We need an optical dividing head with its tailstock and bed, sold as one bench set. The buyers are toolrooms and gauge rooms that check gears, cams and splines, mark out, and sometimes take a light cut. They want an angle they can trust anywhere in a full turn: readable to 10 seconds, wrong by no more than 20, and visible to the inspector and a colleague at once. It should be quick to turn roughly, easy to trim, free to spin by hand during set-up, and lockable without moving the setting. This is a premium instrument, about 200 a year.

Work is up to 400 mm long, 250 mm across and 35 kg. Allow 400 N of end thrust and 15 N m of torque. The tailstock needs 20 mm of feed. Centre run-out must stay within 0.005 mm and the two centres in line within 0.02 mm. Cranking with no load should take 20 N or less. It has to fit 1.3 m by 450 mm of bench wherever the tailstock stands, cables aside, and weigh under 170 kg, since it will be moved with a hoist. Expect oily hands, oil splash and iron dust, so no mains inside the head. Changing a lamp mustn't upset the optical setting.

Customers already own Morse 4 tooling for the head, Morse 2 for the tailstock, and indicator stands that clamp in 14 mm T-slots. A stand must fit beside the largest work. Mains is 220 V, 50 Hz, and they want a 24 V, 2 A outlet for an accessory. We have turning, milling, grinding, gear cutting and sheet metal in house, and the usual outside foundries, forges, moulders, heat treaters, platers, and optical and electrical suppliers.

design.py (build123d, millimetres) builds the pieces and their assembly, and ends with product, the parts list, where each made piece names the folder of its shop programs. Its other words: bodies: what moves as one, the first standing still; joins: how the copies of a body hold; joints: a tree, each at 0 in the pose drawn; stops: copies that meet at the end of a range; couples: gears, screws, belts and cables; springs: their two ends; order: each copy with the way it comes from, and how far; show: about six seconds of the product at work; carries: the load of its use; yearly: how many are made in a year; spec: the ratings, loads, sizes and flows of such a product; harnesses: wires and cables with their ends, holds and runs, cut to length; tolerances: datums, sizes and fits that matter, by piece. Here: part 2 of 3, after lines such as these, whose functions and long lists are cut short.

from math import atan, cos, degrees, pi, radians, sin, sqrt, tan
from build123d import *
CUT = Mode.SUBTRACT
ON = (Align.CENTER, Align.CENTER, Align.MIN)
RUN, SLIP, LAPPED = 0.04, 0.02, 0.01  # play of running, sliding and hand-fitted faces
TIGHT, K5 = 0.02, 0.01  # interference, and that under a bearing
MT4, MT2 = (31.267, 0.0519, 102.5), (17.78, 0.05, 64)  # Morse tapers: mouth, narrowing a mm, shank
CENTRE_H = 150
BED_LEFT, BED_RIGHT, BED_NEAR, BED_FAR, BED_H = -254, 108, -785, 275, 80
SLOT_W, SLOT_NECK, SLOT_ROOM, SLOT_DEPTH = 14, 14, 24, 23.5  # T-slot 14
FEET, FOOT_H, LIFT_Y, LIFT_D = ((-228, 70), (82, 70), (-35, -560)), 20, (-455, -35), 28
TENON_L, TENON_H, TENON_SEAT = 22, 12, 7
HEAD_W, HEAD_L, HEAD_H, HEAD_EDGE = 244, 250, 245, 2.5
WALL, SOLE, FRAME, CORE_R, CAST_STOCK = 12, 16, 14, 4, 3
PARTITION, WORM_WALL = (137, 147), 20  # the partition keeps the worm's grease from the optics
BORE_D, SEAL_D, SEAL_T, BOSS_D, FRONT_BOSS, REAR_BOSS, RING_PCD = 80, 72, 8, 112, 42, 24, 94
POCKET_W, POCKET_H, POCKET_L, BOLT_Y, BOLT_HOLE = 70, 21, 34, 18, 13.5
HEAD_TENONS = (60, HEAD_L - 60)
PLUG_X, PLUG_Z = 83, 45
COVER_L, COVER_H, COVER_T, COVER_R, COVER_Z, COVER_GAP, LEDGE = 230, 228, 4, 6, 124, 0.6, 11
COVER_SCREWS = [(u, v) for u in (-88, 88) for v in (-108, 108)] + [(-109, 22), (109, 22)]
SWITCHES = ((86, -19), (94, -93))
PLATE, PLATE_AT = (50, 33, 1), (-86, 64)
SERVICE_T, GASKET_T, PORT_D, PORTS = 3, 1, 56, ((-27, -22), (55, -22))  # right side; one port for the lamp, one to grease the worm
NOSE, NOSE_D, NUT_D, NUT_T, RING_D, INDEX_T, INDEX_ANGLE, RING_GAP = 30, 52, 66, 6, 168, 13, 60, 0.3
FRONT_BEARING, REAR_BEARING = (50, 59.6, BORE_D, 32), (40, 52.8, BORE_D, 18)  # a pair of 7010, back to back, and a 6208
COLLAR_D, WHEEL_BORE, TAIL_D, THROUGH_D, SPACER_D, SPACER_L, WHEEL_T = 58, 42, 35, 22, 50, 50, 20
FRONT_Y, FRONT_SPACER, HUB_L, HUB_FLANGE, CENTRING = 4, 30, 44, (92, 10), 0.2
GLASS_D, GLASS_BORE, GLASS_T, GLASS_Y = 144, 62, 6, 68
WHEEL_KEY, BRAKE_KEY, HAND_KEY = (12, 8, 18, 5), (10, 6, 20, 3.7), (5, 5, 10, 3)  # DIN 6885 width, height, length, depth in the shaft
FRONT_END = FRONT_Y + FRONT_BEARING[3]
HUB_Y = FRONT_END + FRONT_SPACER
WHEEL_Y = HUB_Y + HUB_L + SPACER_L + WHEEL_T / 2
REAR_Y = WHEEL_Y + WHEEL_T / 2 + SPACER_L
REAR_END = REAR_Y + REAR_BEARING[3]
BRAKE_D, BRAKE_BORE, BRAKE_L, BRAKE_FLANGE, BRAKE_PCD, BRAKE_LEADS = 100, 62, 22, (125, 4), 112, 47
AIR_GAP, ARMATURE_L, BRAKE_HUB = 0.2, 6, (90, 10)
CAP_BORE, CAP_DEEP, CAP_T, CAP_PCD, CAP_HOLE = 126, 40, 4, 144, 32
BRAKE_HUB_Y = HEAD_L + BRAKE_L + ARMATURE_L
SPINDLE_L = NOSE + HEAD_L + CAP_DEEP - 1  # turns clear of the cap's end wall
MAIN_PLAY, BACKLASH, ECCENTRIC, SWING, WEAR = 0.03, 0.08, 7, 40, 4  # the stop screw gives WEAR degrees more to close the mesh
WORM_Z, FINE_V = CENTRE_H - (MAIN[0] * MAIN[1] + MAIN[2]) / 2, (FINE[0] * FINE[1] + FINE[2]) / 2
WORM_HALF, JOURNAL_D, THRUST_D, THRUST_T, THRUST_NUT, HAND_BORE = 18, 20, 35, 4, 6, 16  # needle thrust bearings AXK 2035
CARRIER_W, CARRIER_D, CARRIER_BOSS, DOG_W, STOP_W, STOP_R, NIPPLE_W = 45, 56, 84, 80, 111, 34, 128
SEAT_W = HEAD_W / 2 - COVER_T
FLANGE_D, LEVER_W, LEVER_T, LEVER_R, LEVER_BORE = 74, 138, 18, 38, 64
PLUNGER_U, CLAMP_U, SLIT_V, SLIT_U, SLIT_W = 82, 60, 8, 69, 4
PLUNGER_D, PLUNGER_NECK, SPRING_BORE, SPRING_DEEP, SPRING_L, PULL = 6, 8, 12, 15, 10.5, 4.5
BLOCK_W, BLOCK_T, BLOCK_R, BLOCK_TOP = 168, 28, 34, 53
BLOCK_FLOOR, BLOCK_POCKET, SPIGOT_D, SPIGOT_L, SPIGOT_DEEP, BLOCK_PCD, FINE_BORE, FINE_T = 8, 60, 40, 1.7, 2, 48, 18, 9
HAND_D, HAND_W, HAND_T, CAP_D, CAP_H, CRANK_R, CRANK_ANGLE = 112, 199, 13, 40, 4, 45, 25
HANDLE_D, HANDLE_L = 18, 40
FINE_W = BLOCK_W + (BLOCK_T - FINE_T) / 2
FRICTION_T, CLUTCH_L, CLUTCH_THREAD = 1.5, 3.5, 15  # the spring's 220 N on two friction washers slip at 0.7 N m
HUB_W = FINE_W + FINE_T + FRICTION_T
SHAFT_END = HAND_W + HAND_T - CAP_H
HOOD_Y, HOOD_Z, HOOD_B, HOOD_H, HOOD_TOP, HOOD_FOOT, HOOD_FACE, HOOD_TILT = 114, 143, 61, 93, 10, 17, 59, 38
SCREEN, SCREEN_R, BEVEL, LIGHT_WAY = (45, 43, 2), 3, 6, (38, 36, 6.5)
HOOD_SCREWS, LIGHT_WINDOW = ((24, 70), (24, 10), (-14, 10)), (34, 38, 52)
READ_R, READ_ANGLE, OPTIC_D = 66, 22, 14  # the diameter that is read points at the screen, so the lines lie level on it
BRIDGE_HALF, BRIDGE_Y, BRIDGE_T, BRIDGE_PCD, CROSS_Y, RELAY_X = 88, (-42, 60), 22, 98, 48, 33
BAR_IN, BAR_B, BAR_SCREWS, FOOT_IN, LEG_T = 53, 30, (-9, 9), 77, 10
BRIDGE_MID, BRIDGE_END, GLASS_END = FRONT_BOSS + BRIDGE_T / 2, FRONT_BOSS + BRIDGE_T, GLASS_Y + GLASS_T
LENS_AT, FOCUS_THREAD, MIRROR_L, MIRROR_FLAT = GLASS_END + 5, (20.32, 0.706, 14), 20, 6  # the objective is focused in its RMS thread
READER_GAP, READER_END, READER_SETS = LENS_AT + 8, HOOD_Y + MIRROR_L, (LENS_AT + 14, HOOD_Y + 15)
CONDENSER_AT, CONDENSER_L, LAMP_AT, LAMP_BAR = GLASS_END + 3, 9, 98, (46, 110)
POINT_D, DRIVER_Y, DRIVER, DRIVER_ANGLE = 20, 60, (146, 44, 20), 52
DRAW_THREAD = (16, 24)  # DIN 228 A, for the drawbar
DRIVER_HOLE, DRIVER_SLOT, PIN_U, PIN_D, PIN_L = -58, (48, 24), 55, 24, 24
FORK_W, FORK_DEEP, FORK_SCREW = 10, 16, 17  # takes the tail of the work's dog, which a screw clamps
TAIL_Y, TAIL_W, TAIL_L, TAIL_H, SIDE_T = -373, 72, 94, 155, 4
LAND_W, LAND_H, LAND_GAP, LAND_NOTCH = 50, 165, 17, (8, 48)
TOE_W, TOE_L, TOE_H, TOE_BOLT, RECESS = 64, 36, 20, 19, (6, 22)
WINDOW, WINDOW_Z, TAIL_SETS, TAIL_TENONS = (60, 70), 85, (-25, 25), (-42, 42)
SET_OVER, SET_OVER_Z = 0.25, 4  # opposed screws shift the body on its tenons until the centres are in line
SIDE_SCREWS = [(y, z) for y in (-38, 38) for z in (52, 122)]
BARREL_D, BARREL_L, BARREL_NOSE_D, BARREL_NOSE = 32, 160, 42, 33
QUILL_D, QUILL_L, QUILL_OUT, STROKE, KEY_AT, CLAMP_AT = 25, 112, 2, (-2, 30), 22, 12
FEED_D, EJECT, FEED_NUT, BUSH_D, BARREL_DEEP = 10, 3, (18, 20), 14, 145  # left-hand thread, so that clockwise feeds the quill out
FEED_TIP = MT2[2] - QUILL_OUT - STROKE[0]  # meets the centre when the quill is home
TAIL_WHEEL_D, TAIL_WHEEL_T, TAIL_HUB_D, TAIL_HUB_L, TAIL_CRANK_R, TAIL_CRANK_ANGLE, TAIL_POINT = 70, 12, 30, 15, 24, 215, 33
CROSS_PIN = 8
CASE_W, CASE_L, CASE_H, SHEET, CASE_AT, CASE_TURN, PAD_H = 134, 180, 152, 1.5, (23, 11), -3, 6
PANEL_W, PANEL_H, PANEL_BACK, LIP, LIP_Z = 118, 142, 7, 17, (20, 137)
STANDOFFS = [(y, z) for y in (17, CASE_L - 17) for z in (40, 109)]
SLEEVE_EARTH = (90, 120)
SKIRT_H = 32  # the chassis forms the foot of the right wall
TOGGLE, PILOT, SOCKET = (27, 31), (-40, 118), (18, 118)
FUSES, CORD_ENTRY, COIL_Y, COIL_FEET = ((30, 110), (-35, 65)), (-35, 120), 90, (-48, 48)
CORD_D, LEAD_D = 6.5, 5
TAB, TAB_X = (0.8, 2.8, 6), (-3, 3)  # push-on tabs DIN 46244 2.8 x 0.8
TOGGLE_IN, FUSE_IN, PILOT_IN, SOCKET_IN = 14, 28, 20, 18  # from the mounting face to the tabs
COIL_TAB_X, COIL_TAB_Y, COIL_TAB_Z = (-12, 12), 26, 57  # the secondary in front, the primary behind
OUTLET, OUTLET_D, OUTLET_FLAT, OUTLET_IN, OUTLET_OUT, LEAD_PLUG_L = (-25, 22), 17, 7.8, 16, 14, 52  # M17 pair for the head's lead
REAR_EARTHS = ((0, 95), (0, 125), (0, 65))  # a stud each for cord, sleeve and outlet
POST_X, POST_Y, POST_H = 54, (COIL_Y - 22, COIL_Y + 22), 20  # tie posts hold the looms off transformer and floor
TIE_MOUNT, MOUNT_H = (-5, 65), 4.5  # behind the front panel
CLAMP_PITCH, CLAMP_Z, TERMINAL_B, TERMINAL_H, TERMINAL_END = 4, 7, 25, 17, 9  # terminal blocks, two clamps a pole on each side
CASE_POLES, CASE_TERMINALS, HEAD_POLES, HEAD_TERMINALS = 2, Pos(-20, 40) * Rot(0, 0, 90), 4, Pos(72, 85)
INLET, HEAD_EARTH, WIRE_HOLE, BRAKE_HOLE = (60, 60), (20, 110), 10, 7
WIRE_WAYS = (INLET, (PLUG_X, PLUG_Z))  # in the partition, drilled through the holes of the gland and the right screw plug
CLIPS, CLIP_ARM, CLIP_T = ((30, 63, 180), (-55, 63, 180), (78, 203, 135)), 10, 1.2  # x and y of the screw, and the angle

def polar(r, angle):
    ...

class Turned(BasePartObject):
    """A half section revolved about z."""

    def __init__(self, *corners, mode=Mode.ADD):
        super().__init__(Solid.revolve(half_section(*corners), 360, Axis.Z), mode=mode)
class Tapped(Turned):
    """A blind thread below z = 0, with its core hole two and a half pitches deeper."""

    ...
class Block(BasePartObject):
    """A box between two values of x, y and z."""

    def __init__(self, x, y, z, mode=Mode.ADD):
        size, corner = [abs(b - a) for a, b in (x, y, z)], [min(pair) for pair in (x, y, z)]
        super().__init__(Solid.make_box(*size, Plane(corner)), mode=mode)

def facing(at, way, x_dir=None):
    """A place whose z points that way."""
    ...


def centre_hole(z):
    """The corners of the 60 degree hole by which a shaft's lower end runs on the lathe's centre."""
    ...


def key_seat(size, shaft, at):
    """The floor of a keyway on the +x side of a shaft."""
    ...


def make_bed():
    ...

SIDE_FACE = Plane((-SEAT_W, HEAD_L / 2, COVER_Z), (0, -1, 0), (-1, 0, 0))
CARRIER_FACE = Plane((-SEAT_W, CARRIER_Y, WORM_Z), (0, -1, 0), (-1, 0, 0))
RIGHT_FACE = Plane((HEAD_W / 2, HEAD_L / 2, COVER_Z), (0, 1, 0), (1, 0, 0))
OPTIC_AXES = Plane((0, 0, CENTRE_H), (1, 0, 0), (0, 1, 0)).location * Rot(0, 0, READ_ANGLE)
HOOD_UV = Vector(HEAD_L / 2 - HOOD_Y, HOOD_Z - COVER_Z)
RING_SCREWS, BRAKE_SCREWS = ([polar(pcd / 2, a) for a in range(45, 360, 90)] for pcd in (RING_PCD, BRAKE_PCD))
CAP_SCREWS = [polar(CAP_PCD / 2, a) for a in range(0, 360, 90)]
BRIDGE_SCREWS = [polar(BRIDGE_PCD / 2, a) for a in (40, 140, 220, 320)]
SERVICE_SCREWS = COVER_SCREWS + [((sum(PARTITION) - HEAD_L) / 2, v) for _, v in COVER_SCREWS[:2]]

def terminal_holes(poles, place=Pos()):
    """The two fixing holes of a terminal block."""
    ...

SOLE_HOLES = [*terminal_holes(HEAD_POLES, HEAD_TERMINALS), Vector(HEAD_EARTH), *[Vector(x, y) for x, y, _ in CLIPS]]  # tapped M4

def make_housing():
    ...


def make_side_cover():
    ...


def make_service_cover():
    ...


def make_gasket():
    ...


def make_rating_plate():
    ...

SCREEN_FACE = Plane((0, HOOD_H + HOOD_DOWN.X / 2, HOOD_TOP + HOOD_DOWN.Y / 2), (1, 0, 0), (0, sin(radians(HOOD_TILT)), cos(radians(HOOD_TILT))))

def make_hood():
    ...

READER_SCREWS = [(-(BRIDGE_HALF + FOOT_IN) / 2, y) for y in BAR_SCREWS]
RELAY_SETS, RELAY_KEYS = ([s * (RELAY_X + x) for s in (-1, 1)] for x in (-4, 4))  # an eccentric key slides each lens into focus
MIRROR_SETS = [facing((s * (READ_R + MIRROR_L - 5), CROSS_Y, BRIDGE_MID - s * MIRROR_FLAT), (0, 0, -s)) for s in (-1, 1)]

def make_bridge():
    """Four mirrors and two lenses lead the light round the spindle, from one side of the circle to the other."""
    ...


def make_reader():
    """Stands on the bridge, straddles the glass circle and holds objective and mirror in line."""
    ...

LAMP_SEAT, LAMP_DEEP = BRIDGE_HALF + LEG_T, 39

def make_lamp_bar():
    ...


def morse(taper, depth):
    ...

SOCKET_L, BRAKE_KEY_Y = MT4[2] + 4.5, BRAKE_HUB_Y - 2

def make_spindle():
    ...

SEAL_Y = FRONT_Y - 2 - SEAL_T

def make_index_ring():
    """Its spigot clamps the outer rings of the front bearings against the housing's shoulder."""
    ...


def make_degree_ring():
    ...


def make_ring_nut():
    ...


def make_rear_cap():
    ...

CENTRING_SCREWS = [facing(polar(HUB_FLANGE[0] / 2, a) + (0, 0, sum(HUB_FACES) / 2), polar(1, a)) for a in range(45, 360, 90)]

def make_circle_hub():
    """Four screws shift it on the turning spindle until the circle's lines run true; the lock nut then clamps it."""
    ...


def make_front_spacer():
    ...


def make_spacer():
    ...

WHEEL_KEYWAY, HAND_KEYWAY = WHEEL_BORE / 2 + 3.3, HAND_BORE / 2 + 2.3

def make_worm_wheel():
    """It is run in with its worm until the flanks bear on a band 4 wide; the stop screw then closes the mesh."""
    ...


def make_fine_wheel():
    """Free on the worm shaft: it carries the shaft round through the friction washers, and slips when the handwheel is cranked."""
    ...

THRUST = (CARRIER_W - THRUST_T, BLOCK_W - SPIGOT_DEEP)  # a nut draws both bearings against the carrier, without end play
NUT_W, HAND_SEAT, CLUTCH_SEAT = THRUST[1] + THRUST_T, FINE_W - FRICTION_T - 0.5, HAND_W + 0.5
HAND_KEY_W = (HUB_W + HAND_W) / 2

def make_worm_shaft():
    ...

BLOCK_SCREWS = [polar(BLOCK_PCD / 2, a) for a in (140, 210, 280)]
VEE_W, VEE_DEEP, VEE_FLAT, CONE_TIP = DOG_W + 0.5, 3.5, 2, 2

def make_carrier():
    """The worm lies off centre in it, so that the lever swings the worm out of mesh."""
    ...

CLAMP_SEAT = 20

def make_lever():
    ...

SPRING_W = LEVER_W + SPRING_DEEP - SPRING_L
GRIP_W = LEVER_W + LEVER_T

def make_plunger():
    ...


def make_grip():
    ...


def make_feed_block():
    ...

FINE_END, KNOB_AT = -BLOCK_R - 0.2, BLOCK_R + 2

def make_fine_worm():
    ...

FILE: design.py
def make_handwheel():
    """It slides on its key: the spring in its recess presses it against the friction washers."""
    face, ledge = HAND_W + HAND_T, SHAFT_END - 1
    with BuildPart() as p:
        Turned((HAND_BORE, HUB_W), (44, HUB_W, 0.5), (44, HAND_W), (HAND_D, HAND_W, 1), (HAND_D, face, 1), (CAP_D + 1, face), (CAP_D + 1, ledge),
               (34, ledge), (34, HAND_W), (HAND_BORE, HAND_W))
        Block((0, HAND_KEYWAY), (-HAND_KEY[0] / 2, HAND_KEY[0] / 2), (HUB_W, face), mode=CUT)
        with Locations((0, 0, face)), Locations(polar(CRANK_R, CRANK_ANGLE)):
            Hole(3, HAND_T)
    return p.part


def make_wheel_cap():
    with BuildPart() as p:
        Turned((6.6, 0), (CAP_D, 0, 0.5), (CAP_D, CAP_H, 0.5), (13.6, CAP_H), (6.6, CAP_H - 3.5))
    return p.part


def make_handle():
    with BuildPart() as p:
        Turned((8.2, 0), (HANDLE_D, 0, 1), (HANDLE_D, HANDLE_L, 1), (13.5, HANDLE_L), (13.5, HANDLE_L - 5.5), (8.2, HANDLE_L - 5.5))
    return p.part


POINT_AT = DRIVER_Y - NOSE + DRIVER[2]
FLAT_AT, FLAT_W, FLAT_R = POINT_AT - DRIVER[2] / 2, 10, POINT_D / 2 - 1  # for the driver's clamp screw


def point(d, z):
    """The corners of a 60 degree centre that begins at z."""
    return (d, z), (0.6, z + (d - 0.6) / 2 / tan(radians(30))), (0, z + (d - 0.6) / 2 / tan(radians(30)))


def make_head_centre():
    seat, d = DRIVER_Y - NOSE, POINT_D - SLIP
    with BuildPart() as p:  # MT4 shank
        Turned((0, -MT4[2]), (morse(MT4, MT4[2]) + TIGHT, -MT4[2], 1), (morse(MT4, -6) + TIGHT, 6), (morse(MT4, -6) + TIGHT, seat, 1), (d, seat), *point(d, POINT_AT))
        Block((-d, d), (-d, -FLAT_R), (FLAT_AT - FLAT_W / 2, FLAT_AT + FLAT_W / 2), mode=CUT)
        with Locations(facing((0, 0, -MT4[2]), (0, 0, -1))):
            Tapped(*DRAW_THREAD)
    return p.part


def make_tail_centre():
    d = morse(MT2, -5) + TIGHT
    with BuildPart() as p:  # MT2 shank
        Turned(*centre_hole(-MT2[2]), (morse(MT2, MT2[2]) + TIGHT, -MT2[2], 1), (d, 5), *point(d, TAIL_POINT - 15))
    return p.part


def driver_outline():
    with BuildSketch() as s:
        RectangleRounded(*DRIVER[:2], 1.5)
    return s.sketch


def driver_slot():
    with BuildSketch() as s, Locations((DRIVER_SLOT[0], 0)):
        SlotCenterToCenter(DRIVER_SLOT[1], 8.5)
    return s.sketch


def make_driver_bar():
    with BuildPart() as p:
        extrude(driver_outline(), DRIVER[2])
        Hole(POINT_D / 2)
        with Locations((DRIVER_HOLE, 0)):
            Hole(4.25)
        extrude(driver_slot(), DRIVER[2], mode=CUT)
        with Locations(facing((0, -DRIVER[1] / 2, DRIVER[2] / 2), (0, -1, 0))):
            Hole(4, DRIVER[1] / 2)
    return p.part


def drive_pin_blank():
    with BuildPart() as p:
        Turned((0, -DRIVER[2] - 11), (8, -DRIVER[2] - 11, 0.8), (8, 0), (PIN_D, 0, 0.5), (PIN_D, PIN_L, 1), (0, PIN_L))
    return p.part


def make_drive_pin():
    with BuildPart() as p:
        add(drive_pin_blank())
        Block((-PIN_D, PIN_D), (-FORK_W / 2, FORK_W / 2), (PIN_L - FORK_DEEP, PIN_L), mode=CUT)
        with Locations(facing((0, -PIN_D / 2, FORK_SCREW), (0, -1, 0))):
            Hole(3, PIN_D / 2)
    return p.part


# ---------------------------------------------------------------- tailstock
def tail_side():
    """The body's outline from the side, with a toe and a recess for the nut at each end."""
    end, (deep, high) = TAIL_L / 2, RECESS
    half = [(end + TOE_L, 0), (end + TOE_L, TOE_H), (end - deep, TOE_H), (end - deep, TOE_H + high), (end, TOE_H + high), (end, LAND_H)]
    with BuildSketch(Plane.YZ) as s:
        Polygon(*half, *[(-y, z) for y, z in half[::-1]], align=None)
    return s.sketch


def tail_window():
    with BuildPart() as p:
        with BuildSketch(Plane.YZ), Locations((0, WINDOW_Z)):
            RectangleRounded(WINDOW[0] - 4, WINDOW[1] - 4, 10)
        extrude(amount=TAIL_W, taper=-2)
        mirror(about=Plane.YZ)
    return p.part


def land_notch():
    with BuildSketch(Plane.XY.offset(TAIL_H)) as s, Locations((-LAND_W / 2, 0)):
        RectangleRounded(2 * LAND_NOTCH[0], LAND_NOTCH[1], 4.5)
    return s.sketch


TAIL_BOLTS = (-TAIL_L / 2 - TOE_BOLT, TAIL_L / 2 + TOE_BOLT)


def make_tail_body():
    with BuildPart() as p:
        extrude(tail_side(), TAIL_W / 2, both=True)
        add(tail_window(), mode=CUT)
        for side in (-1, 1):
            Block((side * LAND_W / 2, side * TAIL_W), (-TAIL_L, TAIL_L), (TAIL_H, LAND_H), mode=CUT)
            for end in (-1, 1):
                Block((side * TOE_W / 2, side * TAIL_W), (end * TAIL_L / 2, end * TAIL_L), (0, TOE_H), mode=CUT)
            with Locations(*[facing((side * TAIL_W / 2, y, z), (side, 0, 0)) for y, z in SIDE_SCREWS]):
                Tapped(4, 10)
        Block((-LAND_GAP / 2, LAND_GAP / 2), (-TAIL_L, TAIL_L), (CENTRE_H, LAND_H), mode=CUT)
        extrude(land_notch(), LAND_H - TAIL_H, mode=CUT)
        with Locations(facing((0, 0, CENTRE_H), (0, 1, 0))):
            Hole(BARREL_D / 2)
        with Locations(*[facing((TAIL_W / 2, y, CENTRE_H), (1, 0, 0)) for y in TAIL_SETS]):
            Hole(2.5, TAIL_W / 2)
        Box(SLOT_W + 2 * SET_OVER, 2 * TAIL_L, 2 * TENON_SEAT, mode=CUT)
        with Locations(*[facing((0, y, SET_OVER_Z), (1, 0, 0)) for y in TAIL_TENONS]):
            Hole(2)
        with Locations(*[(0, y) for y in TAIL_BOLTS]):
            Cylinder(BOLT_HOLE / 2, TOE_H + 1, align=ON, mode=CUT)
        with Locations(*[facing((0, y, TENON_SEAT), (0, 0, -1)) for y in TAIL_TENONS]):
            Tapped(5, 10)
    return p.part


def side_plate_blank():
    with BuildSketch() as s, Locations((0, TAIL_H / 2 + 0.25)):
        RectangleRounded(TAIL_L, TAIL_H - 0.5, 1)
    return s.sketch


def make_side_plate():
    with BuildPart() as p:
        extrude(side_plate_blank(), SIDE_T)
        with Locations((0, 0, SIDE_T)), Locations(*SIDE_SCREWS):
            CounterSinkHole(2.25, 4.3, counter_sink_angle=90)
    return p.part


def make_barrel():
    d = BARREL_D - LAPPED
    with BuildPart() as p:
        Turned((QUILL_D, 0, 0.5), (BARREL_NOSE_D, 0, 2), (BARREL_NOSE_D, BARREL_NOSE, 0.5), (d, BARREL_NOSE), (d, BARREL_L, 0.5), (BUSH_D, BARREL_L),
               (BUSH_D, BARREL_DEEP), (QUILL_D - 0.4, BARREL_DEEP), (QUILL_D - 0.4, BARREL_DEEP - 5), (QUILL_D, BARREL_DEEP - 5))
        with Locations(facing((BARREL_NOSE_D / 2, 0, KEY_AT), (1, 0, 0)), facing((0, -BARREL_NOSE_D / 2, CLAMP_AT), (0, -1, 0))):
            Hole(3, BARREL_NOSE_D / 2)
    return p.part


QUILL_HOLE, QUILL_WAY = 14.9, (4.1, 3, STROKE[1] - STROKE[0] + EJECT + 4.1, 2)  # the keyway's ends stop the quill
QUILL_SOCKET = (MT2[0] - QUILL_HOLE) / MT2[1]
QUILL_WAY_AT = KEY_AT + QUILL_OUT + (sum(STROKE) - EJECT) / 2


def make_quill():
    d, (nut_d, nut_l) = QUILL_D - LAPPED, FEED_NUT
    with BuildPart() as p:  # MT2 socket
        Turned((MT2[0], 0), (d, 0, 1), (d, QUILL_L, 0.5), (nut_d, QUILL_L, 0.5), (nut_d, QUILL_L - nut_l), (QUILL_HOLE, QUILL_L - nut_l), (QUILL_HOLE, QUILL_SOCKET))
        extrude(key_seat(QUILL_WAY, QUILL_D, QUILL_WAY_AT), QUILL_WAY[1], mode=CUT)
    return p.part


def make_feed_nut():
    d, length = FEED_NUT
    with BuildPart() as p:
        Turned((FEED_D, 0), (d + 2 * TIGHT, 0, 0.8), (d + 2 * TIGHT, length), (FEED_D, length))
    return p.part


FEED_COLLAR, TAIL_HUB = BARREL_DEEP - 2, BARREL_L + 0.25
FEED_THREAD = QUILL_L + 6


def feed_screw_blank():
    end, d = TAIL_HUB + TAIL_HUB_L + 2, FEED_D - RUN
    with BuildPart() as p:
        Turned(*centre_hole(FEED_TIP), (FEED_D, FEED_TIP, 1), (FEED_D, FEED_COLLAR - 5), (18, FEED_COLLAR - 5, 0.5), (18, FEED_COLLAR, 0.5), (d, FEED_COLLAR), (d, end, 0.5), (0, end))
    return p.part


def make_feed_screw():
    with BuildPart() as p:
        add(feed_screw_blank())
        with Locations(facing((0, 0, TAIL_HUB + CROSS_PIN), (0, 1, 0))):
            Hole(1.5)
    return p.part


def make_tail_wheel():
    face, deep = TAIL_HUB_L + TAIL_WHEEL_T, TAIL_HUB_L + 5
    with BuildPart() as p:
        Turned((FEED_D, 0, 0.5), (TAIL_HUB_D, 0, 1), (TAIL_HUB_D, TAIL_HUB_L), (TAIL_WHEEL_D, TAIL_HUB_L, 1), (TAIL_WHEEL_D, face, 1), (0, face), (0, deep), (FEED_D, deep))
        with Locations(facing((0, 0, CROSS_PIN), (0, 1, 0))):
            Hole(1.5)
        with Locations((TAIL_CRANK_R, 0, face)):
            Hole(3, TAIL_WHEEL_T)
    return p.part


# ---------------------------------------------------------------- supply
FRONT_HOLES = [(*TOGGLE, 12.3), (*PILOT, 12.3), (*SOCKET, 24.3)]
REAR_HOLES = [(*at, 12.3) for at in (*FUSES, CORD_ENTRY)] + [(*at, 4) for at in REAR_EARTHS]
COIL_HOLES, POST_HOLES = [(x, COIL_Y) for x in COIL_FEET], [(x, y) for x in (-POST_X, POST_X) for y in POST_Y]
FLOOR_HOLES = COIL_HOLES + POST_HOLES
FLOOR_STUDS = terminal_holes(CASE_POLES, CASE_TERMINALS)
FLOOR_EDGE = SHEET + 0.5 - CASE_W / 2


def outlet_hole():
    """Its flat keeps the outlet from turning under the plug's nut."""
    with BuildSketch() as s:
        Circle(OUTLET_D / 2 + 0.15)
        split(bisect_by=Plane.YZ.offset(OUTLET_FLAT + 0.15), keep=Keep.BOTTOM)
    return s.sketch


def make_chassis():
    long, wide = CASE_L - 2 * PANEL_BACK, PANEL_W - 4 * SHEET
    with BuildPart() as p:
        with BuildSketch(Plane.YZ), Locations((CASE_L / 2, PANEL_H / 2)):
            RectangleRounded(long, PANEL_H, 2 * SHEET)
            RectangleRounded(long - 2 * SHEET, PANEL_H - 2 * SHEET, SHEET, mode=CUT)
            Rectangle(long - 2 * LIP, PANEL_H, align=(Align.CENTER, Align.MIN), mode=CUT)
        extrude(amount=wide / 2, both=True)
        with BuildSketch(Plane.XY.offset(LIP_Z[0])), Locations((0, CASE_L / 2)):
            RectangleRounded(PANEL_W, long, 2 * SHEET)
            RectangleRounded(PANEL_W - 2 * SHEET, long - 2 * SHEET, SHEET, mode=CUT)
            Rectangle(PANEL_W, long - 2 * LIP, mode=CUT)
        extrude(amount=LIP_Z[1] - LIP_Z[0])
        with BuildSketch(Plane.XZ.offset(-CASE_L / 2)):
            with Locations((0, SKIRT_H)):
                RectangleRounded(CASE_W, 2 * SKIRT_H, 2 * SHEET)
                RectangleRounded(CASE_W - 2 * SHEET, 2 * (SKIRT_H - SHEET), SHEET, mode=CUT)
            Rectangle(CASE_W, SKIRT_H, align=Align.MIN, mode=Mode.INTERSECT)
        extrude(amount=long / 2 - 3 * SHEET, both=True)
        Block((FLOOR_EDGE, 0), (PANEL_BACK + 3 * SHEET, CASE_L - PANEL_BACK - 3 * SHEET), (0, SHEET))
        for y, holes in ((PANEL_BACK, FRONT_HOLES), (CASE_L - PANEL_BACK, REAR_HOLES)):
            for x, z, d in holes:
                with Locations(facing((x, y, z), (0, 1, 0))):
                    Hole(d / 2, 2 * SHEET)
        with Locations(*[facing((0, y, z), (1, 0, 0)) for y, z in STANDOFFS]):
            Hole(2.1)
        with Locations(*FLOOR_HOLES):
            Hole(2.25, 2 * SHEET)
        with Locations(*FLOOR_STUDS):
            Hole(2, 2 * SHEET)
        extrude(Plane.XZ.offset(PANEL_BACK - CASE_L) * Pos(*OUTLET) * outlet_hole(), SHEET, mode=CUT)
    return p.part


def make_sleeve():
    with BuildPart() as p:
        with BuildSketch(Plane.XZ):
            RectangleRounded(CASE_W, 2 * CASE_H, 2 * SHEET)
            RectangleRounded(CASE_W - 2 * SHEET, 2 * (CASE_H - SHEET), SHEET, mode=CUT)
            Rectangle(CASE_W, CASE_H, align=(Align.CENTER, Align.MAX), mode=CUT)
            Rectangle(CASE_W, SKIRT_H + 0.5, align=Align.MIN, mode=CUT)
        extrude(amount=-CASE_L)
        with Locations(*[facing((0, y, z), (1, 0, 0)) for y, z in STANDOFFS]):
            Hole(2)
        with Locations(facing((CASE_W / 2, *SLEEVE_EARTH), (1, 0, 0))):
            Hole(2, 2 * SHEET)
    return p.part


# ---------------------------------------------------------------- bought parts
def rod(*steps, z=0):
    """Cylinders (diameter, length) stacked up from z."""
    with BuildPart() as p:
        for d, length in steps:
            with Locations((0, 0, z)):
                Cylinder(d / 2, length, align=ON)
            z += length
    return p.part


def tube(bore, outside, length, z=0):
    return rod((outside, length), z=z) - rod((bore, length), z=z)


def hexagon(flats, length, z=0):
    return Pos(0, 0, z) * extrude(RegularPolygon(flats / 2, 6, major_radius=False), length)


def cap_screw(d, length, head, high=None):
    high = high or d
    return rod((d, length), (head, high), z=-length) - hexagon(0.8 * d, high, high / 2)


def flat_screw(d, length, head):
    with BuildPart() as p:
        Turned((0, 0), (head, 0), (d, (d - head) / 2), (d, -length), (0, -length))
    return p.part


def set_screw(d, length, dog=0, dog_l=0):
    steps = [(dog, dog_l)] * bool(dog) + [(d, length - dog_l)]
    return rod(*steps, z=-length) - hexagon(d / 2, 2, -2)


def nut(d, flats, high):
    return hexagon(flats, high) - rod((d, high))


def key(size):
    return extrude(Plane.YZ * SlotOverall(size[2], size[0], rotation=90), size[1])


def bearing(size):
    bore, split_d, outside, width = size
    inner = tube(bore, split_d, width) + tube(bore, split_d + 2, 2, width / 2 - 1)
    return inner, tube(split_d, outside, width) - inner


def lock_nut(d, face, outside, wide):
    """A bearing lock nut with four slots."""
    return tube(d, face, wide) + tube(d, outside, wide - 1.5, 1.5) - [Pos(polar(outside / 2, a)) * Box(4, 4, 20) for a in range(0, 360, 90)]


def lip_seal(shaft):
    return tube(shaft + 2, SEAL_D + 0.2, SEAL_T) + tube(shaft - 0.6, shaft + 2, 1.5, SEAL_T / 2)


DIAPHRAGM_RIVETS = [Pos(polar(38, a)) for a in range(0, 360, 120)]


def make_brake_hub():
    with BuildPart() as p:
        add(rod((52, 16), BRAKE_HUB, z=-16))
        add([at * rod((6, 5), z=-5) for at in DIAPHRAGM_RIVETS])
        Hole(TAIL_D / 2)
        Block((0, TAIL_D / 2 + 2.4), (-BRAKE_KEY[0] / 2, BRAKE_KEY[0] / 2), (-20, 20), mode=CUT)
        with Locations(facing((-BRAKE_HUB[0] / 2, 0, BRAKE_HUB[1] / 2), (-1, 0, 0))):
            Hole(3, BRAKE_HUB[0] / 2)
    return p.part


def tags(z):
    """Two push-on tabs below z."""
    return [Pos(x, 0, z - TAB[2]) * Box(*TAB, align=ON) for x in TAB_X]


TOGGLE_PIVOT, TOGGLE_THROW = 8, 12


def make_toggle_switch():
    return rod((12, 11)) + Pos(0, 0, -TOGGLE_IN) * Box(18, 14, TOGGLE_IN, align=ON) + tags(-TOGGLE_IN) - rod((6.1, 7), z=TOGGLE_PIVOT - 3.05)


def make_toggle_lever():
    return Pos(0, 0, TOGGLE_PIVOT) * Rot(0, TOGGLE_THROW, 0) * (Sphere(3) + rod((4.5, 13)))


COIL_TAGS = [(x, s * COIL_TAB_Y, COIL_TAB_Z) for s in (-1, 1) for x in COIL_TAB_X]


def make_transformer():
    foot = Box(COIL_FEET[1] * 2 + 12, 30, 1.5, align=ON) - [Pos(x, 0) * Cylinder(2.25, 4) for x in COIL_FEET]
    return foot + Box(84, 30, 70, align=ON) + Pos(0, 0, 13) * Box(56, 62, 44, align=ON) + [Pos(at) * Box(*TAB, align=ON) for at in COIL_TAGS]


def make_mains_plug():
    with BuildPart() as p:
        Turned((0, 0), (10, 0), (12, 14), (26, 16), (26, 42), (36, 42), (36, 51), (30, 51), (30, 60), (0, 60))
        with Locations((0, -9.5, 60), (0, 9.5, 60)):
            Cylinder(2.4, 18, align=ON)
        Box(26, 40, 80, align=ON, mode=Mode.INTERSECT)
    return p.part


def terminal_block(poles):
    with BuildPart() as p:
        Box(2 * (poles * CLAMP_PITCH + TERMINAL_END), TERMINAL_B, TERMINAL_H, align=ON)
        with Locations(*terminal_holes(poles)):
            Hole(2.25)
        with Locations(*[facing((0, s * TERMINAL_B / 2, CLAMP_Z), (0, s, 0), (1, 0, 0)) for s in (-1, 1)]), GridLocations(CLAMP_PITCH, 0, 2 * poles, 1):
            Hole(1.5, 9)
        with Locations((0, 0, TERMINAL_H)), GridLocations(CLAMP_PITCH, TERMINAL_B / 2, 2 * poles, 2):  # a blade opens the clamp through these
            Box(2.5, 3, 8, mode=CUT)
    return p.part


CLIP_EYE = (0, CLIP_ARM, LEAD_D / 2 + CLIP_T)


def make_cable_clip():
    with BuildPart() as p:
        with BuildSketch(Plane.YZ):
            with Locations((-5, 0)):
                Rectangle(CLIP_ARM + 5, 2 * CLIP_T, align=Align.MIN)
            with Locations(CLIP_EYE[1:]):
                Circle(CLIP_EYE[2])
                Circle(LEAD_D / 2, mode=CUT)
        extrude(amount=5, both=True)
        Hole(2.25)
    return p.part


def make_tie_mount():
    with BuildPart() as p:
        Box(19, 19, 1.5, align=ON)
        Box(6, 8, MOUNT_H, align=ON)
        Block((-4, 4), (-2, 2), (1.5, MOUNT_H - 1.2), mode=CUT)
    return p.part


def make_tie_post():
    with BuildPart() as p:
        Box(9, 9, POST_H, align=ON)
        Block((-5, 5), (-2, 2), (POST_H - 3, POST_H - 1.2), mode=CUT)
        Cylinder(2, 12, align=ON, mode=CUT)
    return p.part


def cable_bush(hole, flange):
    return rod((flange, 2), (hole + 0.3, 10), z=-2) - rod((LEAD_D, 12), z=-2)


def make_outlet():
    with BuildPart() as p:
        add(rod((OUTLET_D, OUTLET_IN), (22, 2.5), (OUTLET_D, OUTLET_OUT - 2.5), z=-OUTLET_IN))
        Block((OUTLET_FLAT, OUTLET_D), (-OUTLET_D, OUTLET_D), (-OUTLET_IN, 0), mode=CUT)
    return p.part


def make_lead_plug():
    with BuildPart() as p:
        Turned((0, 0), (OUTLET_D, 0), (OUTLET_D, -10), (21, -10, 0.5), (21, 8, 0.5), (18, 8), (18, 38), (0, 38))  # the coupling nut is knurled
        with BuildSketch(Plane.XY.offset(38)):  # the nut of its cable grip
            RegularPolygon(7.5, 6, major_radius=False)
        extrude(amount=LEAD_PLUG_L - 38)
    return p.part


def rod_mirror():
    """A set screw on its flat keeps its angle."""
    body = rod((OPTIC_D - SLIP, MIRROR_L + 8), z=-8) - Pos(0, -MIRROR_FLAT - 1, MIRROR_L - 5) * Box(OPTIC_D, 2, 8)
    return split(body, Plane((0, 0, 0), z_dir=(1, 0, 1)))


# ---------------------------------------------------------------- places
TOP = FOOT_H + BED_H
HEAD = Pos(0, 0, TOP)
SPINDLE = HEAD * facing((0, 0, CENTRE_H), (0, 1, 0), (1, 0, 0))
KEYED = SPINDLE * Rot(0, 0, 180)
OPTICS = HEAD * OPTIC_AXES
MIRRORS = [OPTICS * Pos(-READ_R, 0, HOOD_Y), *[OPTICS * facing((s * READ_R, 0, BRIDGE_MID), (0, -1, 0), (0, 0, -1)) for s in (-1, 1)],
           *[OPTICS * facing((s * READ_R, CROSS_Y, BRIDGE_MID), (s, 0, 0), (0, 1, 0)) for s in (-1, 1)]]
OPTIC_SETS = [OPTICS * facing((-READ_R, -r, z), (0, -1, 0)) for r, z in zip((FOCUS_THREAD[0] / 2, MIRROR_FLAT), READER_SETS)]
OPTIC_SETS += [OPTICS * facing((x, CROSS_Y + (OPTIC_D - SLIP) / 2, BRIDGE_MID), (0, 1, 0)) for x in RELAY_SETS] + [OPTICS * at for at in MIRROR_SETS]
CENTRING_PLACES = [SPINDLE * Pos(0, 0, HUB_Y) * at for at in CENTRING_SCREWS]
SERVICE = HEAD * Location(RIGHT_FACE) * Pos(0, 0, GASKET_T)
COVER = HEAD * Location(SIDE_FACE)
HOOD = COVER * Pos(HOOD_UV) * Pos(0, 0, COVER_T)
CARRIER = HEAD * Location(CARRIER_FACE) * Pos(0, 0, -SEAT_W)
WORM = CARRIER * Pos(ECCENTRIC, 0)
CRANK = WORM * Rot(0, 0, CRANK_ANGLE)
BLOCK = WORM * Pos(0, 0, BLOCK_W)
KNOB = BLOCK * facing((0, FINE_V, BLOCK_T / 2), (1, 0, 0), (0, 0, -1))
PLUNGER = CARRIER * Pos(PLUNGER_U, 0)
CENTRE = HEAD * facing((0, -NOSE, CENTRE_H), (0, -1, 0), (1, 0, 0)) * Rot(0, 0, DRIVER_ANGLE)
BAR = CENTRE * Pos(0, 0, DRIVER_Y - NOSE)
DOG_OPEN = FORK_W - 2
DOG_CLAMP = BAR * facing((PIN_U, FORK_W / 2 - DOG_OPEN - 20, DRIVER[2] + FORK_SCREW), (0, -1, 0))
TAIL = Pos(0, TAIL_Y - TAIL_L / 2, TOP)
BARREL = facing((0, TAIL_Y + BARREL_NOSE, TOP + CENTRE_H), (0, -1, 0), (1, 0, 0))
FEED = BARREL * Rot(0, 0, TAIL_CRANK_ANGLE)
THUMB = BARREL * facing((0, -(QUILL_D - LAPPED) / 2, CLAMP_AT), (0, -1, 0))
HANDLES = [CRANK * Pos(CRANK_R, 0, HAND_W + HAND_T), FEED * Pos(TAIL_CRANK_R, 0, TAIL_HUB + TAIL_HUB_L + TAIL_WHEEL_T)]
SIDES = [TAIL * facing((s * TAIL_W / 2, 0, 0), (s, 0, 0), (0, s, 0)) for s in (-1, 1)]

BOLTS = [HEAD * Pos(0, y, SOLE) for y in (BOLT_Y, HEAD_L - BOLT_Y)] + [TAIL * Pos(0, y, TOE_H) for y in TAIL_BOLTS]
TENONS = [HEAD * Pos(0, y, TENON_SEAT) for y in HEAD_TENONS] + [TAIL * Pos(0, y, TENON_SEAT) for y in TAIL_TENONS]
CASE = HEAD * Pos(*CASE_AT, HEAD_H + PAD_H) * Rot(0, 0, CASE_TURN)
OVER = Rot(180, 0, 0)


def front_panel(at):
    return CASE * facing((at[0], PANEL_BACK, at[1]), (0, -1, 0), (1, 0, 0))


def rear_panel(at):
    return CASE * facing((at[0], CASE_L - PANEL_BACK, at[1]), (0, 1, 0), (1, 0, 0))


TOGGLES = [COVER * Pos(*at) for at in SWITCHES] + [front_panel(TOGGLE) * Pos(0, 0, -SHEET)]
CORD_GLAND, LEAD_GLAND = rear_panel(CORD_ENTRY), HEAD * facing((INLET[0], HEAD_L, INLET[1]), (0, 1, 0))
STANDOFF_PLACES = [CASE * facing((s * (PANEL_W / 2 - SHEET), y, z), (s, 0, 0)) for s in (-1, 1) for y, z in STANDOFFS]
LAMP = OPTICS * facing((LAMP_SEAT, 0, LAMP_AT), (1, 0, 0), (0, 0, 1))
COIL = CASE * Pos(0, COIL_Y, SHEET)
EARTHS = [*[rear_panel(at) * Pos(0, 0, -SHEET) * OVER for at in REAR_EARTHS], CASE * facing((CASE_W / 2 - SHEET, *SLEEVE_EARTH), (-1, 0, 0), (0, -1, 0)),
          HEAD * Pos(*HEAD_EARTH, SOLE)]  # clinched studs in chassis and sleeve, a screw in the head; each on a spot masked from the paint
CASE_BLOCK, HEAD_BLOCK = CASE * Pos(0, 0, SHEET) * CASE_TERMINALS, HEAD * Pos(0, 0, SOLE) * HEAD_TERMINALS
CLIP_PLACES = [HEAD * Pos(x, y, SOLE) * Rot(0, 0, angle) for x, y, angle in CLIPS]
BUSH_PLACES = [HEAD * facing((x, PARTITION[0], z), (0, 1, 0)) for x, z in WIRE_WAYS]
BRAKE_BUSH = SPINDLE * Pos(0, BRAKE_LEADS, HEAD_L - REAR_BOSS)
POSTS = [CASE * Pos(*at, SHEET) for at in POST_HOLES]
MOUNT = front_panel(TIE_MOUNT) * Pos(0, 0, -SHEET) * OVER
LEAD_PLUG = rear_panel(OUTLET) * Pos(0, 0, OUTLET_OUT)
PLUG = facing((-72, -165, TOP + 13), (1, 0, 0), (0, 0, 1))

if __name__ == "__main__":
    front_inner, front_outer = bearing(FRONT_BEARING)
    rear_inner, rear_outer = bearing(REAR_BEARING)
    magnet = rod(BRAKE_FLANGE, (BRAKE_D, BRAKE_L - BRAKE_FLANGE[1])) - rod((BRAKE_BORE, BRAKE_L)) - [Pos(at) * rod((5.5, 5)) for at in BRAKE_SCREWS]
    armature = tube(BRAKE_BORE, BRAKE_D, ARMATURE_L - AIR_GAP) - [at * rod((6, ARMATURE_L)) for at in DIAPHRAGM_RIVETS]
    objective = rod((19, 6), (FOCUS_THREAD[0], FOCUS_THREAD[2])) - [Pos(polar(9.5, a)) * rod((2, 6)) for a in range(0, 360, 60)]
    port_cap = rod((PORT_D + 1.5, 2), (PORT_D, SERVICE_T), (PORT_D + 8, 2), z=-2) - rod((PORT_D - 5, SERVICE_T + 2), z=-2)
    cone_screw = set_screw(8, 17) + Pos(0, 0, -20) * Cone(CONE_TIP / 2, 4, 3, align=ON)
    t_bolt = rod((12, 50)) + Pos(0, 0, -4) * Box(22, 22, 8)
    tenon = Box(SLOT_W - LAPPED, TENON_L, TENON_H, align=ON) - rod((5.5, 4), (10, TENON_H))
    slotted = flat_screw(4, 12, 8.4) - Box(1.2, 9, 2.2)
    screw_plug = rod((12, 9), (17, 2.5), z=-9) - Pos(0, 0, 2.5) * Box(2, 18, 3)
    handle_screw = rod((6, 11), (8, 35), (13, 5.5), z=-11) - hexagon(4, 3, 37.5)
    gland = rod((12, 8), (15, 3.5), (16.8, 18.5), z=-8)
    fuse_holder = rod((12, FUSE_IN), (16, 10), z=-FUSE_IN) + tags(-FUSE_IN)
    socket = rod((24, SOCKET_IN), (40, 2), (26, 6), z=-SOCKET_IN) + tags(-SOCKET_IN) - rod((15, 10), z=-2)
    assembly = Compound(children=[
        Pos(0, 0, FOOT_H) * make_bed(),  # Bed-1
        *[Pos(*at) * (rod((50, 6), (16, 44)) + hexagon(17, 5, 6)) for at in FEET],  # Levelling foot
        *[Pos(*at, FOOT_H - 8) * nut(16, 24, 8) for at in FEET],  # Foot nut
        *[Pos(0, at.position.Y, TOP - SLOT_NECK) * t_bolt for at in BOLTS],  # T-bolt
        *[at * tube(13, 24, 2.5) for at in BOLTS],  # Bolt washer
        *[at * Pos(0, 0, 2.5) * nut(12, 18, 10.8) for at in BOLTS],  # Bolt nut
        *[at * OVER * tenon for at in TENONS],  # Tenon
        *[at * OVER * Pos(0, 0, 4) * cap_screw(5, 12, 8.5) for at in TENONS],  # Tenon screw
        HEAD * make_housing(),  # Housing-1
        *[HEAD * facing((x, 2.5, PLUG_Z), (0, -1, 0)) * screw_plug for x in (-PLUG_X, PLUG_X)],  # Screw plug
        KEYED * Pos(0, 0, -NOSE) * make_spindle(),  # Spindle-1
        SPINDLE * Pos(0, 0, FRONT_Y) * front_inner,  # Front bearing inner-1
        SPINDLE * Pos(0, 0, FRONT_Y) * front_outer,  # Front bearing outer-1
        SPINDLE * Pos(0, 0, REAR_Y) * rear_inner,  # Rear bearing inner-1
        SPINDLE * Pos(0, 0, REAR_Y) * rear_outer,  # Rear bearing outer-1
        SPINDLE * Pos(0, 0, REAR_END) * tube(71, 79, HEAD_L - REAR_END),  # Preload washer-1
        SPINDLE * Pos(0, 0, REAR_END) * lock_nut(40, 50, 58, 9),  # Lock nut-1
        SPINDLE * Pos(0, 0, -INDEX_T) * make_index_ring(),  # Index ring-1
        SPINDLE * Pos(0, 0, SEAL_Y) * lip_seal(COLLAR_D),  # Nose seal-1
        *[SPINDLE * Pos(at) * Pos(0, 0, 5.5 - INDEX_T) * OVER * cap_screw(5, 20, 8.5) for at in RING_SCREWS],  # Ring screw
        SPINDLE * Pos(0, 0, NUT_T - NOSE) * make_degree_ring(),  # Degree ring-1
        SPINDLE * Pos(0, 0, -NOSE) * make_ring_nut(),  # Ring nut-1
        SPINDLE * Pos(0, 0, HEAD_L) * magnet,  # Brake magnet-1
        *[SPINDLE * Pos(at) * Pos(0, 0, HEAD_L + BRAKE_FLANGE[1]) * cap_screw(5, 12, 8.5) for at in BRAKE_SCREWS],  # Magnet screw
        KEYED * Pos(0, 0, HEAD_L + BRAKE_L + AIR_GAP) * armature,  # Brake armature-1
        KEYED * Pos(0, 0, BRAKE_HUB_Y) * make_brake_hub(),  # Brake hub-1
        KEYED * Pos(TAIL_D / 2 - BRAKE_KEY[3], 0, BRAKE_KEY_Y) * key(BRAKE_KEY),  # Brake key-1
        SPINDLE * facing(((TAIL_D - SLIP) / 2 + 20, 0, BRAKE_HUB_Y + BRAKE_HUB[1] / 2), (1, 0, 0)) * set_screw(6, 20),  # Hub screw-1
        SPINDLE * Pos(0, 0, HEAD_L) * make_rear_cap(),  # Rear cap-1
        *[SPINDLE * Pos(at) * Pos(0, 0, HEAD_L + CAP_T) * cap_screw(5, 12, 8.5) for at in CAP_SCREWS],  # Cap screw
        SPINDLE * Pos(0, 0, FRONT_END) * make_front_spacer(),  # Front spacer-1
        SPINDLE * Pos(0, 0, HUB_Y) * make_circle_hub(),  # Circle hub-1
        *[at * Pos(0, 0, (WHEEL_BORE - SLIP - HUB_FLANGE[0]) / 2 + 20) * set_screw(5, 20) for at in CENTRING_PLACES],  # Centring screw
        SPINDLE * Pos(0, 0, GLASS_Y) * tube(GLASS_BORE, GLASS_D, GLASS_T),  # Glass circle-1
        *[SPINDLE * Pos(0, 0, y) * make_spacer() for y in (HUB_Y + HUB_L, REAR_Y - SPACER_L)],  # Spacer
        SPINDLE * Pos(0, 0, PARTITION[0] + 1) * lip_seal(SPACER_D),  # Partition seal-1
        *[at * cable_bush(WIRE_HOLE, 14) for at in BUSH_PLACES],  # Wire bush
        BRAKE_BUSH * cable_bush(BRAKE_HOLE, 9),  # Brake bush-1
        HEAD_BLOCK * terminal_block(HEAD_POLES),  # Head terminal block-1
        *[HEAD * Pos(at) * Pos(0, 0, SOLE + TERMINAL_H) * cap_screw(4, 25, 7) for at in SOLE_HOLES[:2]],  # Terminal screw
        *[at * make_cable_clip() for at in CLIP_PLACES],  # Cable clip
        *[at * Pos(0, 0, 2 * CLIP_T) * cap_screw(4, 10, 8, 3.1) for at in CLIP_PLACES],  # Clip screw
        KEYED * Pos(WHEEL_BORE / 2 - WHEEL_KEY[3], 0, WHEEL_Y) * key(WHEEL_KEY),  # Wheel key-1
        KEYED * Pos(0, 0, WHEEL_Y) * make_worm_wheel(),  # Worm wheel-1
        OPTICS * make_bridge(),  # Bridge-1
        *[OPTICS * Pos(at) * Pos(0, 0, 6) * OVER * cap_screw(5, 45, 8.5) for at in BRIDGE_SCREWS],  # Bridge screw
        *[OPTICS * facing((x - 9, CROSS_Y, BRIDGE_MID), (1, 0, 0)) * rod((OPTIC_D - SLIP, 18)) for x in (-RELAY_X, RELAY_X)],  # Relay lens
        OPTICS * make_reader(),  # Reader-1
        *[OPTICS * Pos(*at, FRONT_BOSS + 5) * OVER * cap_screw(4, 25, 7) for at in READER_SCREWS],  # Reader screw
        OPTICS * Pos(-READ_R, 0, LENS_AT) * objective,  # Objective-1
        *[at * rod_mirror() for at in MIRRORS],  # Mirror
        *[at * Pos(0, 0, 10) * set_screw(4, 10) for at in OPTIC_SETS],  # Optic screw
        OPTICS * make_lamp_bar(),  # Lamp bar-1
        *[OPTICS * facing((LAMP_SEAT, y, BRIDGE_MID), (1, 0, 0)) * cap_screw(4, 16, 7) for y in BAR_SCREWS],  # Lamp bar screw
        LAMP * (rod((9, 28), (12, 8), (16, 10), z=-36) + [OVER * t for t in tags(-10)]),  # Lamp-1
        OPTICS * Pos(READ_R, 0, CONDENSER_AT) * rod((OPTIC_D - 0.1, CONDENSER_L)),  # Condenser-1
        SERVICE * Pos(0, 0, -GASKET_T) * make_gasket(),  # Gasket-1
        SERVICE * make_service_cover(),  # Service cover-1
        *[SERVICE * Pos(*at, SERVICE_T) * cap_screw(4, 12, 8, 3.1) for at in SERVICE_SCREWS],  # Service screw
        *[SERVICE * Pos(*at) * port_cap for at in PORTS],  # Port cap
        COVER * make_side_cover(),  # Side cover-1
        *[COVER * Pos(*at, COVER_T - 0.1) * Rot(0, 0, 50) * slotted for at in COVER_SCREWS],  # Cover screw
        COVER * Pos(*PLATE_AT, COVER_T) * make_rating_plate(),  # Rating plate-1
        HOOD * make_hood(),  # Hood-1
        *[HOOD * Pos(*at, -FRAME) * OVER * cap_screw(4, 20, 8, 3.1) for at in HOOD_SCREWS],  # Hood screw
        HOOD * Location(SCREEN_FACE.offset(-BEVEL - SCREEN[2])) * extrude(RectangleRounded(SCREEN[0] - 0.4, SCREEN[1] - 0.4, SCREEN_R), SCREEN[2]),  # Screen-1
        *[at * make_toggle_switch() for at in TOGGLES],  # Toggle switch
        *[at * make_toggle_lever() for at in TOGGLES],  # Toggle lever
        *[at * Pos(0, 0, t) * tube(12, 17, 5) for at, t in zip(TOGGLES, (COVER_T, COVER_T, SHEET))],  # Switch nut
        CARRIER * make_carrier(),  # Carrier-1
        CARRIER * facing((0, CARRIER_D / 2 - 10, STOP_W), (0, 1, 0)) * rod((5, 20)),  # Stop pin-1
        CARRIER * facing((-2.5 - 25, STOP_R, STOP_W), (-1, 0, 0)) * set_screw(8, 25),  # Stop screw-1
        CARRIER * facing((VEE_DEEP - CARRIER_D / 2 - (VEE_W - DOG_W) - 20, 0, DOG_W), (-1, 0, 0)) * cone_screw,  # Carrier screw-1
        CARRIER * facing((-FLANGE_D / 2, 0, NIPPLE_W), (-1, 0, 0)) * (rod((6, 5.5), (4.5, 6), (6.5, 4), z=-5.5) + hexagon(7, 3)),  # Grease nipple-1
        WORM * make_worm_shaft(),  # Worm shaft-1
        *[WORM * Pos(0, 0, w) * tube(JOURNAL_D + RUN, THRUST_D, THRUST_T) for w in THRUST],  # Thrust bearing
        WORM * Pos(0, 0, NUT_W) * lock_nut(JOURNAL_D, 26, 32, THRUST_NUT),  # Thrust nut-1
        CARRIER * Pos(0, 0, LEVER_W) * make_lever(),  # Lever-1
        CARRIER * facing((CLAMP_U, CLAMP_SEAT, LEVER_W + LEVER_T / 2), (0, 1, 0)) * cap_screw(6, 25, 10),  # Lever screw-1
        PLUNGER * make_plunger(),  # Plunger-1
        PLUNGER * Pos(0, 0, SPRING_W) * tube(9.4, 11, SPRING_L),  # Plunger spring-1
        PLUNGER * Pos(0, 0, GRIP_W) * make_grip(),  # Grip-1
        BLOCK * make_feed_block(),  # Feed block-1
        *[BLOCK * Pos(at) * Pos(0, 0, BLOCK_FLOOR - 0.1) * flat_screw(4, 16, 9) for at in BLOCK_SCREWS],  # Block screw
        BLOCK * facing((0, BLOCK_TOP, BLOCK_T / 2), (0, 1, 0)) * set_screw(6, 6),  # Grease plug-1
        KNOB * make_fine_worm(),  # Fine worm-1
        KNOB * Pos(0, 0, FINE_END - 2) * tube(6.6, 22, 2),  # End washer-1
        KNOB * Pos(0, 0, FINE_END - 2) * OVER * cap_screw(6, 10, 10.5, 3.3),  # End screw-1
        WORM * Pos(0, 0, FINE_W) * make_fine_wheel(),  # Fine wheel-1
        *[WORM * Pos(0, 0, w) * tube(16.2, 28, FRICTION_T) for w in (FINE_W - FRICTION_T, FINE_W + FINE_T)],  # Friction washer
        WORM * Pos(0, 0, HAND_W) * tube(17, 23, CLUTCH_L),  # Wave washer-1
        WORM * Pos(0, 0, HAND_W + CLUTCH_L + 5) * OVER * lock_nut(CLUTCH_THREAD, 21, 25, 5),  # Clutch nut-1
        WORM * Pos(HAND_BORE / 2 - HAND_KEY[3], 0, HAND_KEY_W) * key(HAND_KEY),  # Handwheel key-1
        WORM * make_handwheel(),  # Handwheel-1
        WORM * Pos(0, 0, SHAFT_END) * make_wheel_cap(),  # Wheel cap-1
        WORM * Pos(0, 0, SHAFT_END + CAP_H - 0.08) * flat_screw(6, 16, 13.44),  # Wheel screw-1
        *[at * Pos(0, 0, 0.25) * make_handle() for at in HANDLES],  # Handle
        *[at * handle_screw for at in HANDLES],  # Handle screw
        CENTRE * make_head_centre(),  # Head centre-1
        SPINDLE * Pos(0, 0, SPINDLE_L - NOSE) * tube(17, 30, 3),  # Drawbar washer-1
        SPINDLE * Pos(0, 0, SPINDLE_L - NOSE + 3) * cap_screw(16, 240, 24),  # Drawbar-1
        BAR * make_driver_bar(),  # Driver bar-1
        BAR * facing((0, -FLAT_R - 16, DRIVER[2] / 2), (0, -1, 0)) * (rod((8, 16), z=-16) + hexagon(13, 5.3)),  # Driver screw-1
        BAR * Pos(PIN_U, 0, DRIVER[2]) * make_drive_pin(),  # Drive pin-1
        DOG_CLAMP * (rod((6, 20), z=-20) + hexagon(10, 4)),  # Dog screw-1
        BAR * Pos(PIN_U, 0, -1.6) * tube(8.4, 16, 1.6),  # Pin washer-1
        BAR * Pos(PIN_U, 0, -1.6) * OVER * nut(8, 13, 6.8),  # Pin nut-1
        TAIL * make_tail_body(),  # Tail body-1
        *[at * make_side_plate() for at in SIDES],  # Side plate
        *[at * Pos(*hole, SIDE_T - 0.1) * slotted for at in SIDES for hole in SIDE_SCREWS],  # Plate screw
        BARREL * make_barrel(),  # Barrel-1
        *[TAIL * facing(((BARREL_D - LAPPED) / 2 + 16, y, CENTRE_H), (1, 0, 0)) * set_screw(5, 16) for y in TAIL_SETS],  # Barrel screw
        *[TAIL * facing((s * ((SLOT_W - LAPPED) / 2 + 25), y, SET_OVER_Z), (s, 0, 0)) * set_screw(4, 25) for s in (-1, 1) for y in TAIL_TENONS],  # Set-over screw
        BARREL * Pos(0, 0, FEED_COLLAR) * (rod((18, 2), (BUSH_D + 0.03, 14)) - rod((FEED_D, 20))),  # Bush-1
        BARREL * Pos(0, 0, -QUILL_OUT) * make_quill(),  # Quill-1
        BARREL * Pos(0, 0, QUILL_L - QUILL_OUT - FEED_NUT[1]) * make_feed_nut(),  # Feed nut-1
        BARREL * Pos(0, 0, -QUILL_OUT) * OVER * make_tail_centre(),  # Tail centre-1
        BARREL * facing((QUILL_D / 2 - QUILL_WAY[3] + 10.2, 0, KEY_AT), (1, 0, 0)) * set_screw(6, 10, 4, 3),  # Quill key-1
        THUMB * rod((4, 2), (6, 14), (12, 10), (24, 5)),  # Thumb screw-1
        FEED * make_feed_screw(),  # Feed screw-1
        FEED * Pos(0, 0, TAIL_HUB) * make_tail_wheel(),  # Tail wheel-1
        FEED * facing((0, -14, TAIL_HUB + CROSS_PIN), (0, 1, 0)) * rod((3, 28)),  # Wheel pin-1
        CASE * make_chassis(),  # Chassis-1
        CASE * make_sleeve(),  # Sleeve-1
        *[at * tube(3, 4.2, 8) for at in STANDOFF_PLACES],  # Standoff
        *[at * Pos(0, 0, 8 + SHEET) * cap_screw(3, 6, 5.6, 2.4) for at in STANDOFF_PLACES],  # Sleeve screw
        *[CASE * Pos(x, y) * rod((12, PAD_H), z=-PAD_H) for x in (-45, 45) for y in (22, CASE_L - 22)],  # Rubber foot
        COIL * make_transformer(),  # Transformer-1
        *[CASE * Pos(at) * rod((4, 25)) for at in FLOOR_STUDS],  # Terminal stud
        CASE_BLOCK * terminal_block(CASE_POLES),  # Supply terminal block-1
        *[CASE * Pos(at) * Pos(0, 0, SHEET + TERMINAL_H) * nut(4, 7, 3.2) for at in FLOOR_STUDS],  # Terminal nut
        MOUNT * make_tie_mount(),  # Tie mount-1
        *[at * Pos(0, 0, -SHEET) * rod((4, 10)) for at in EARTHS[:4]],  # Earth stud
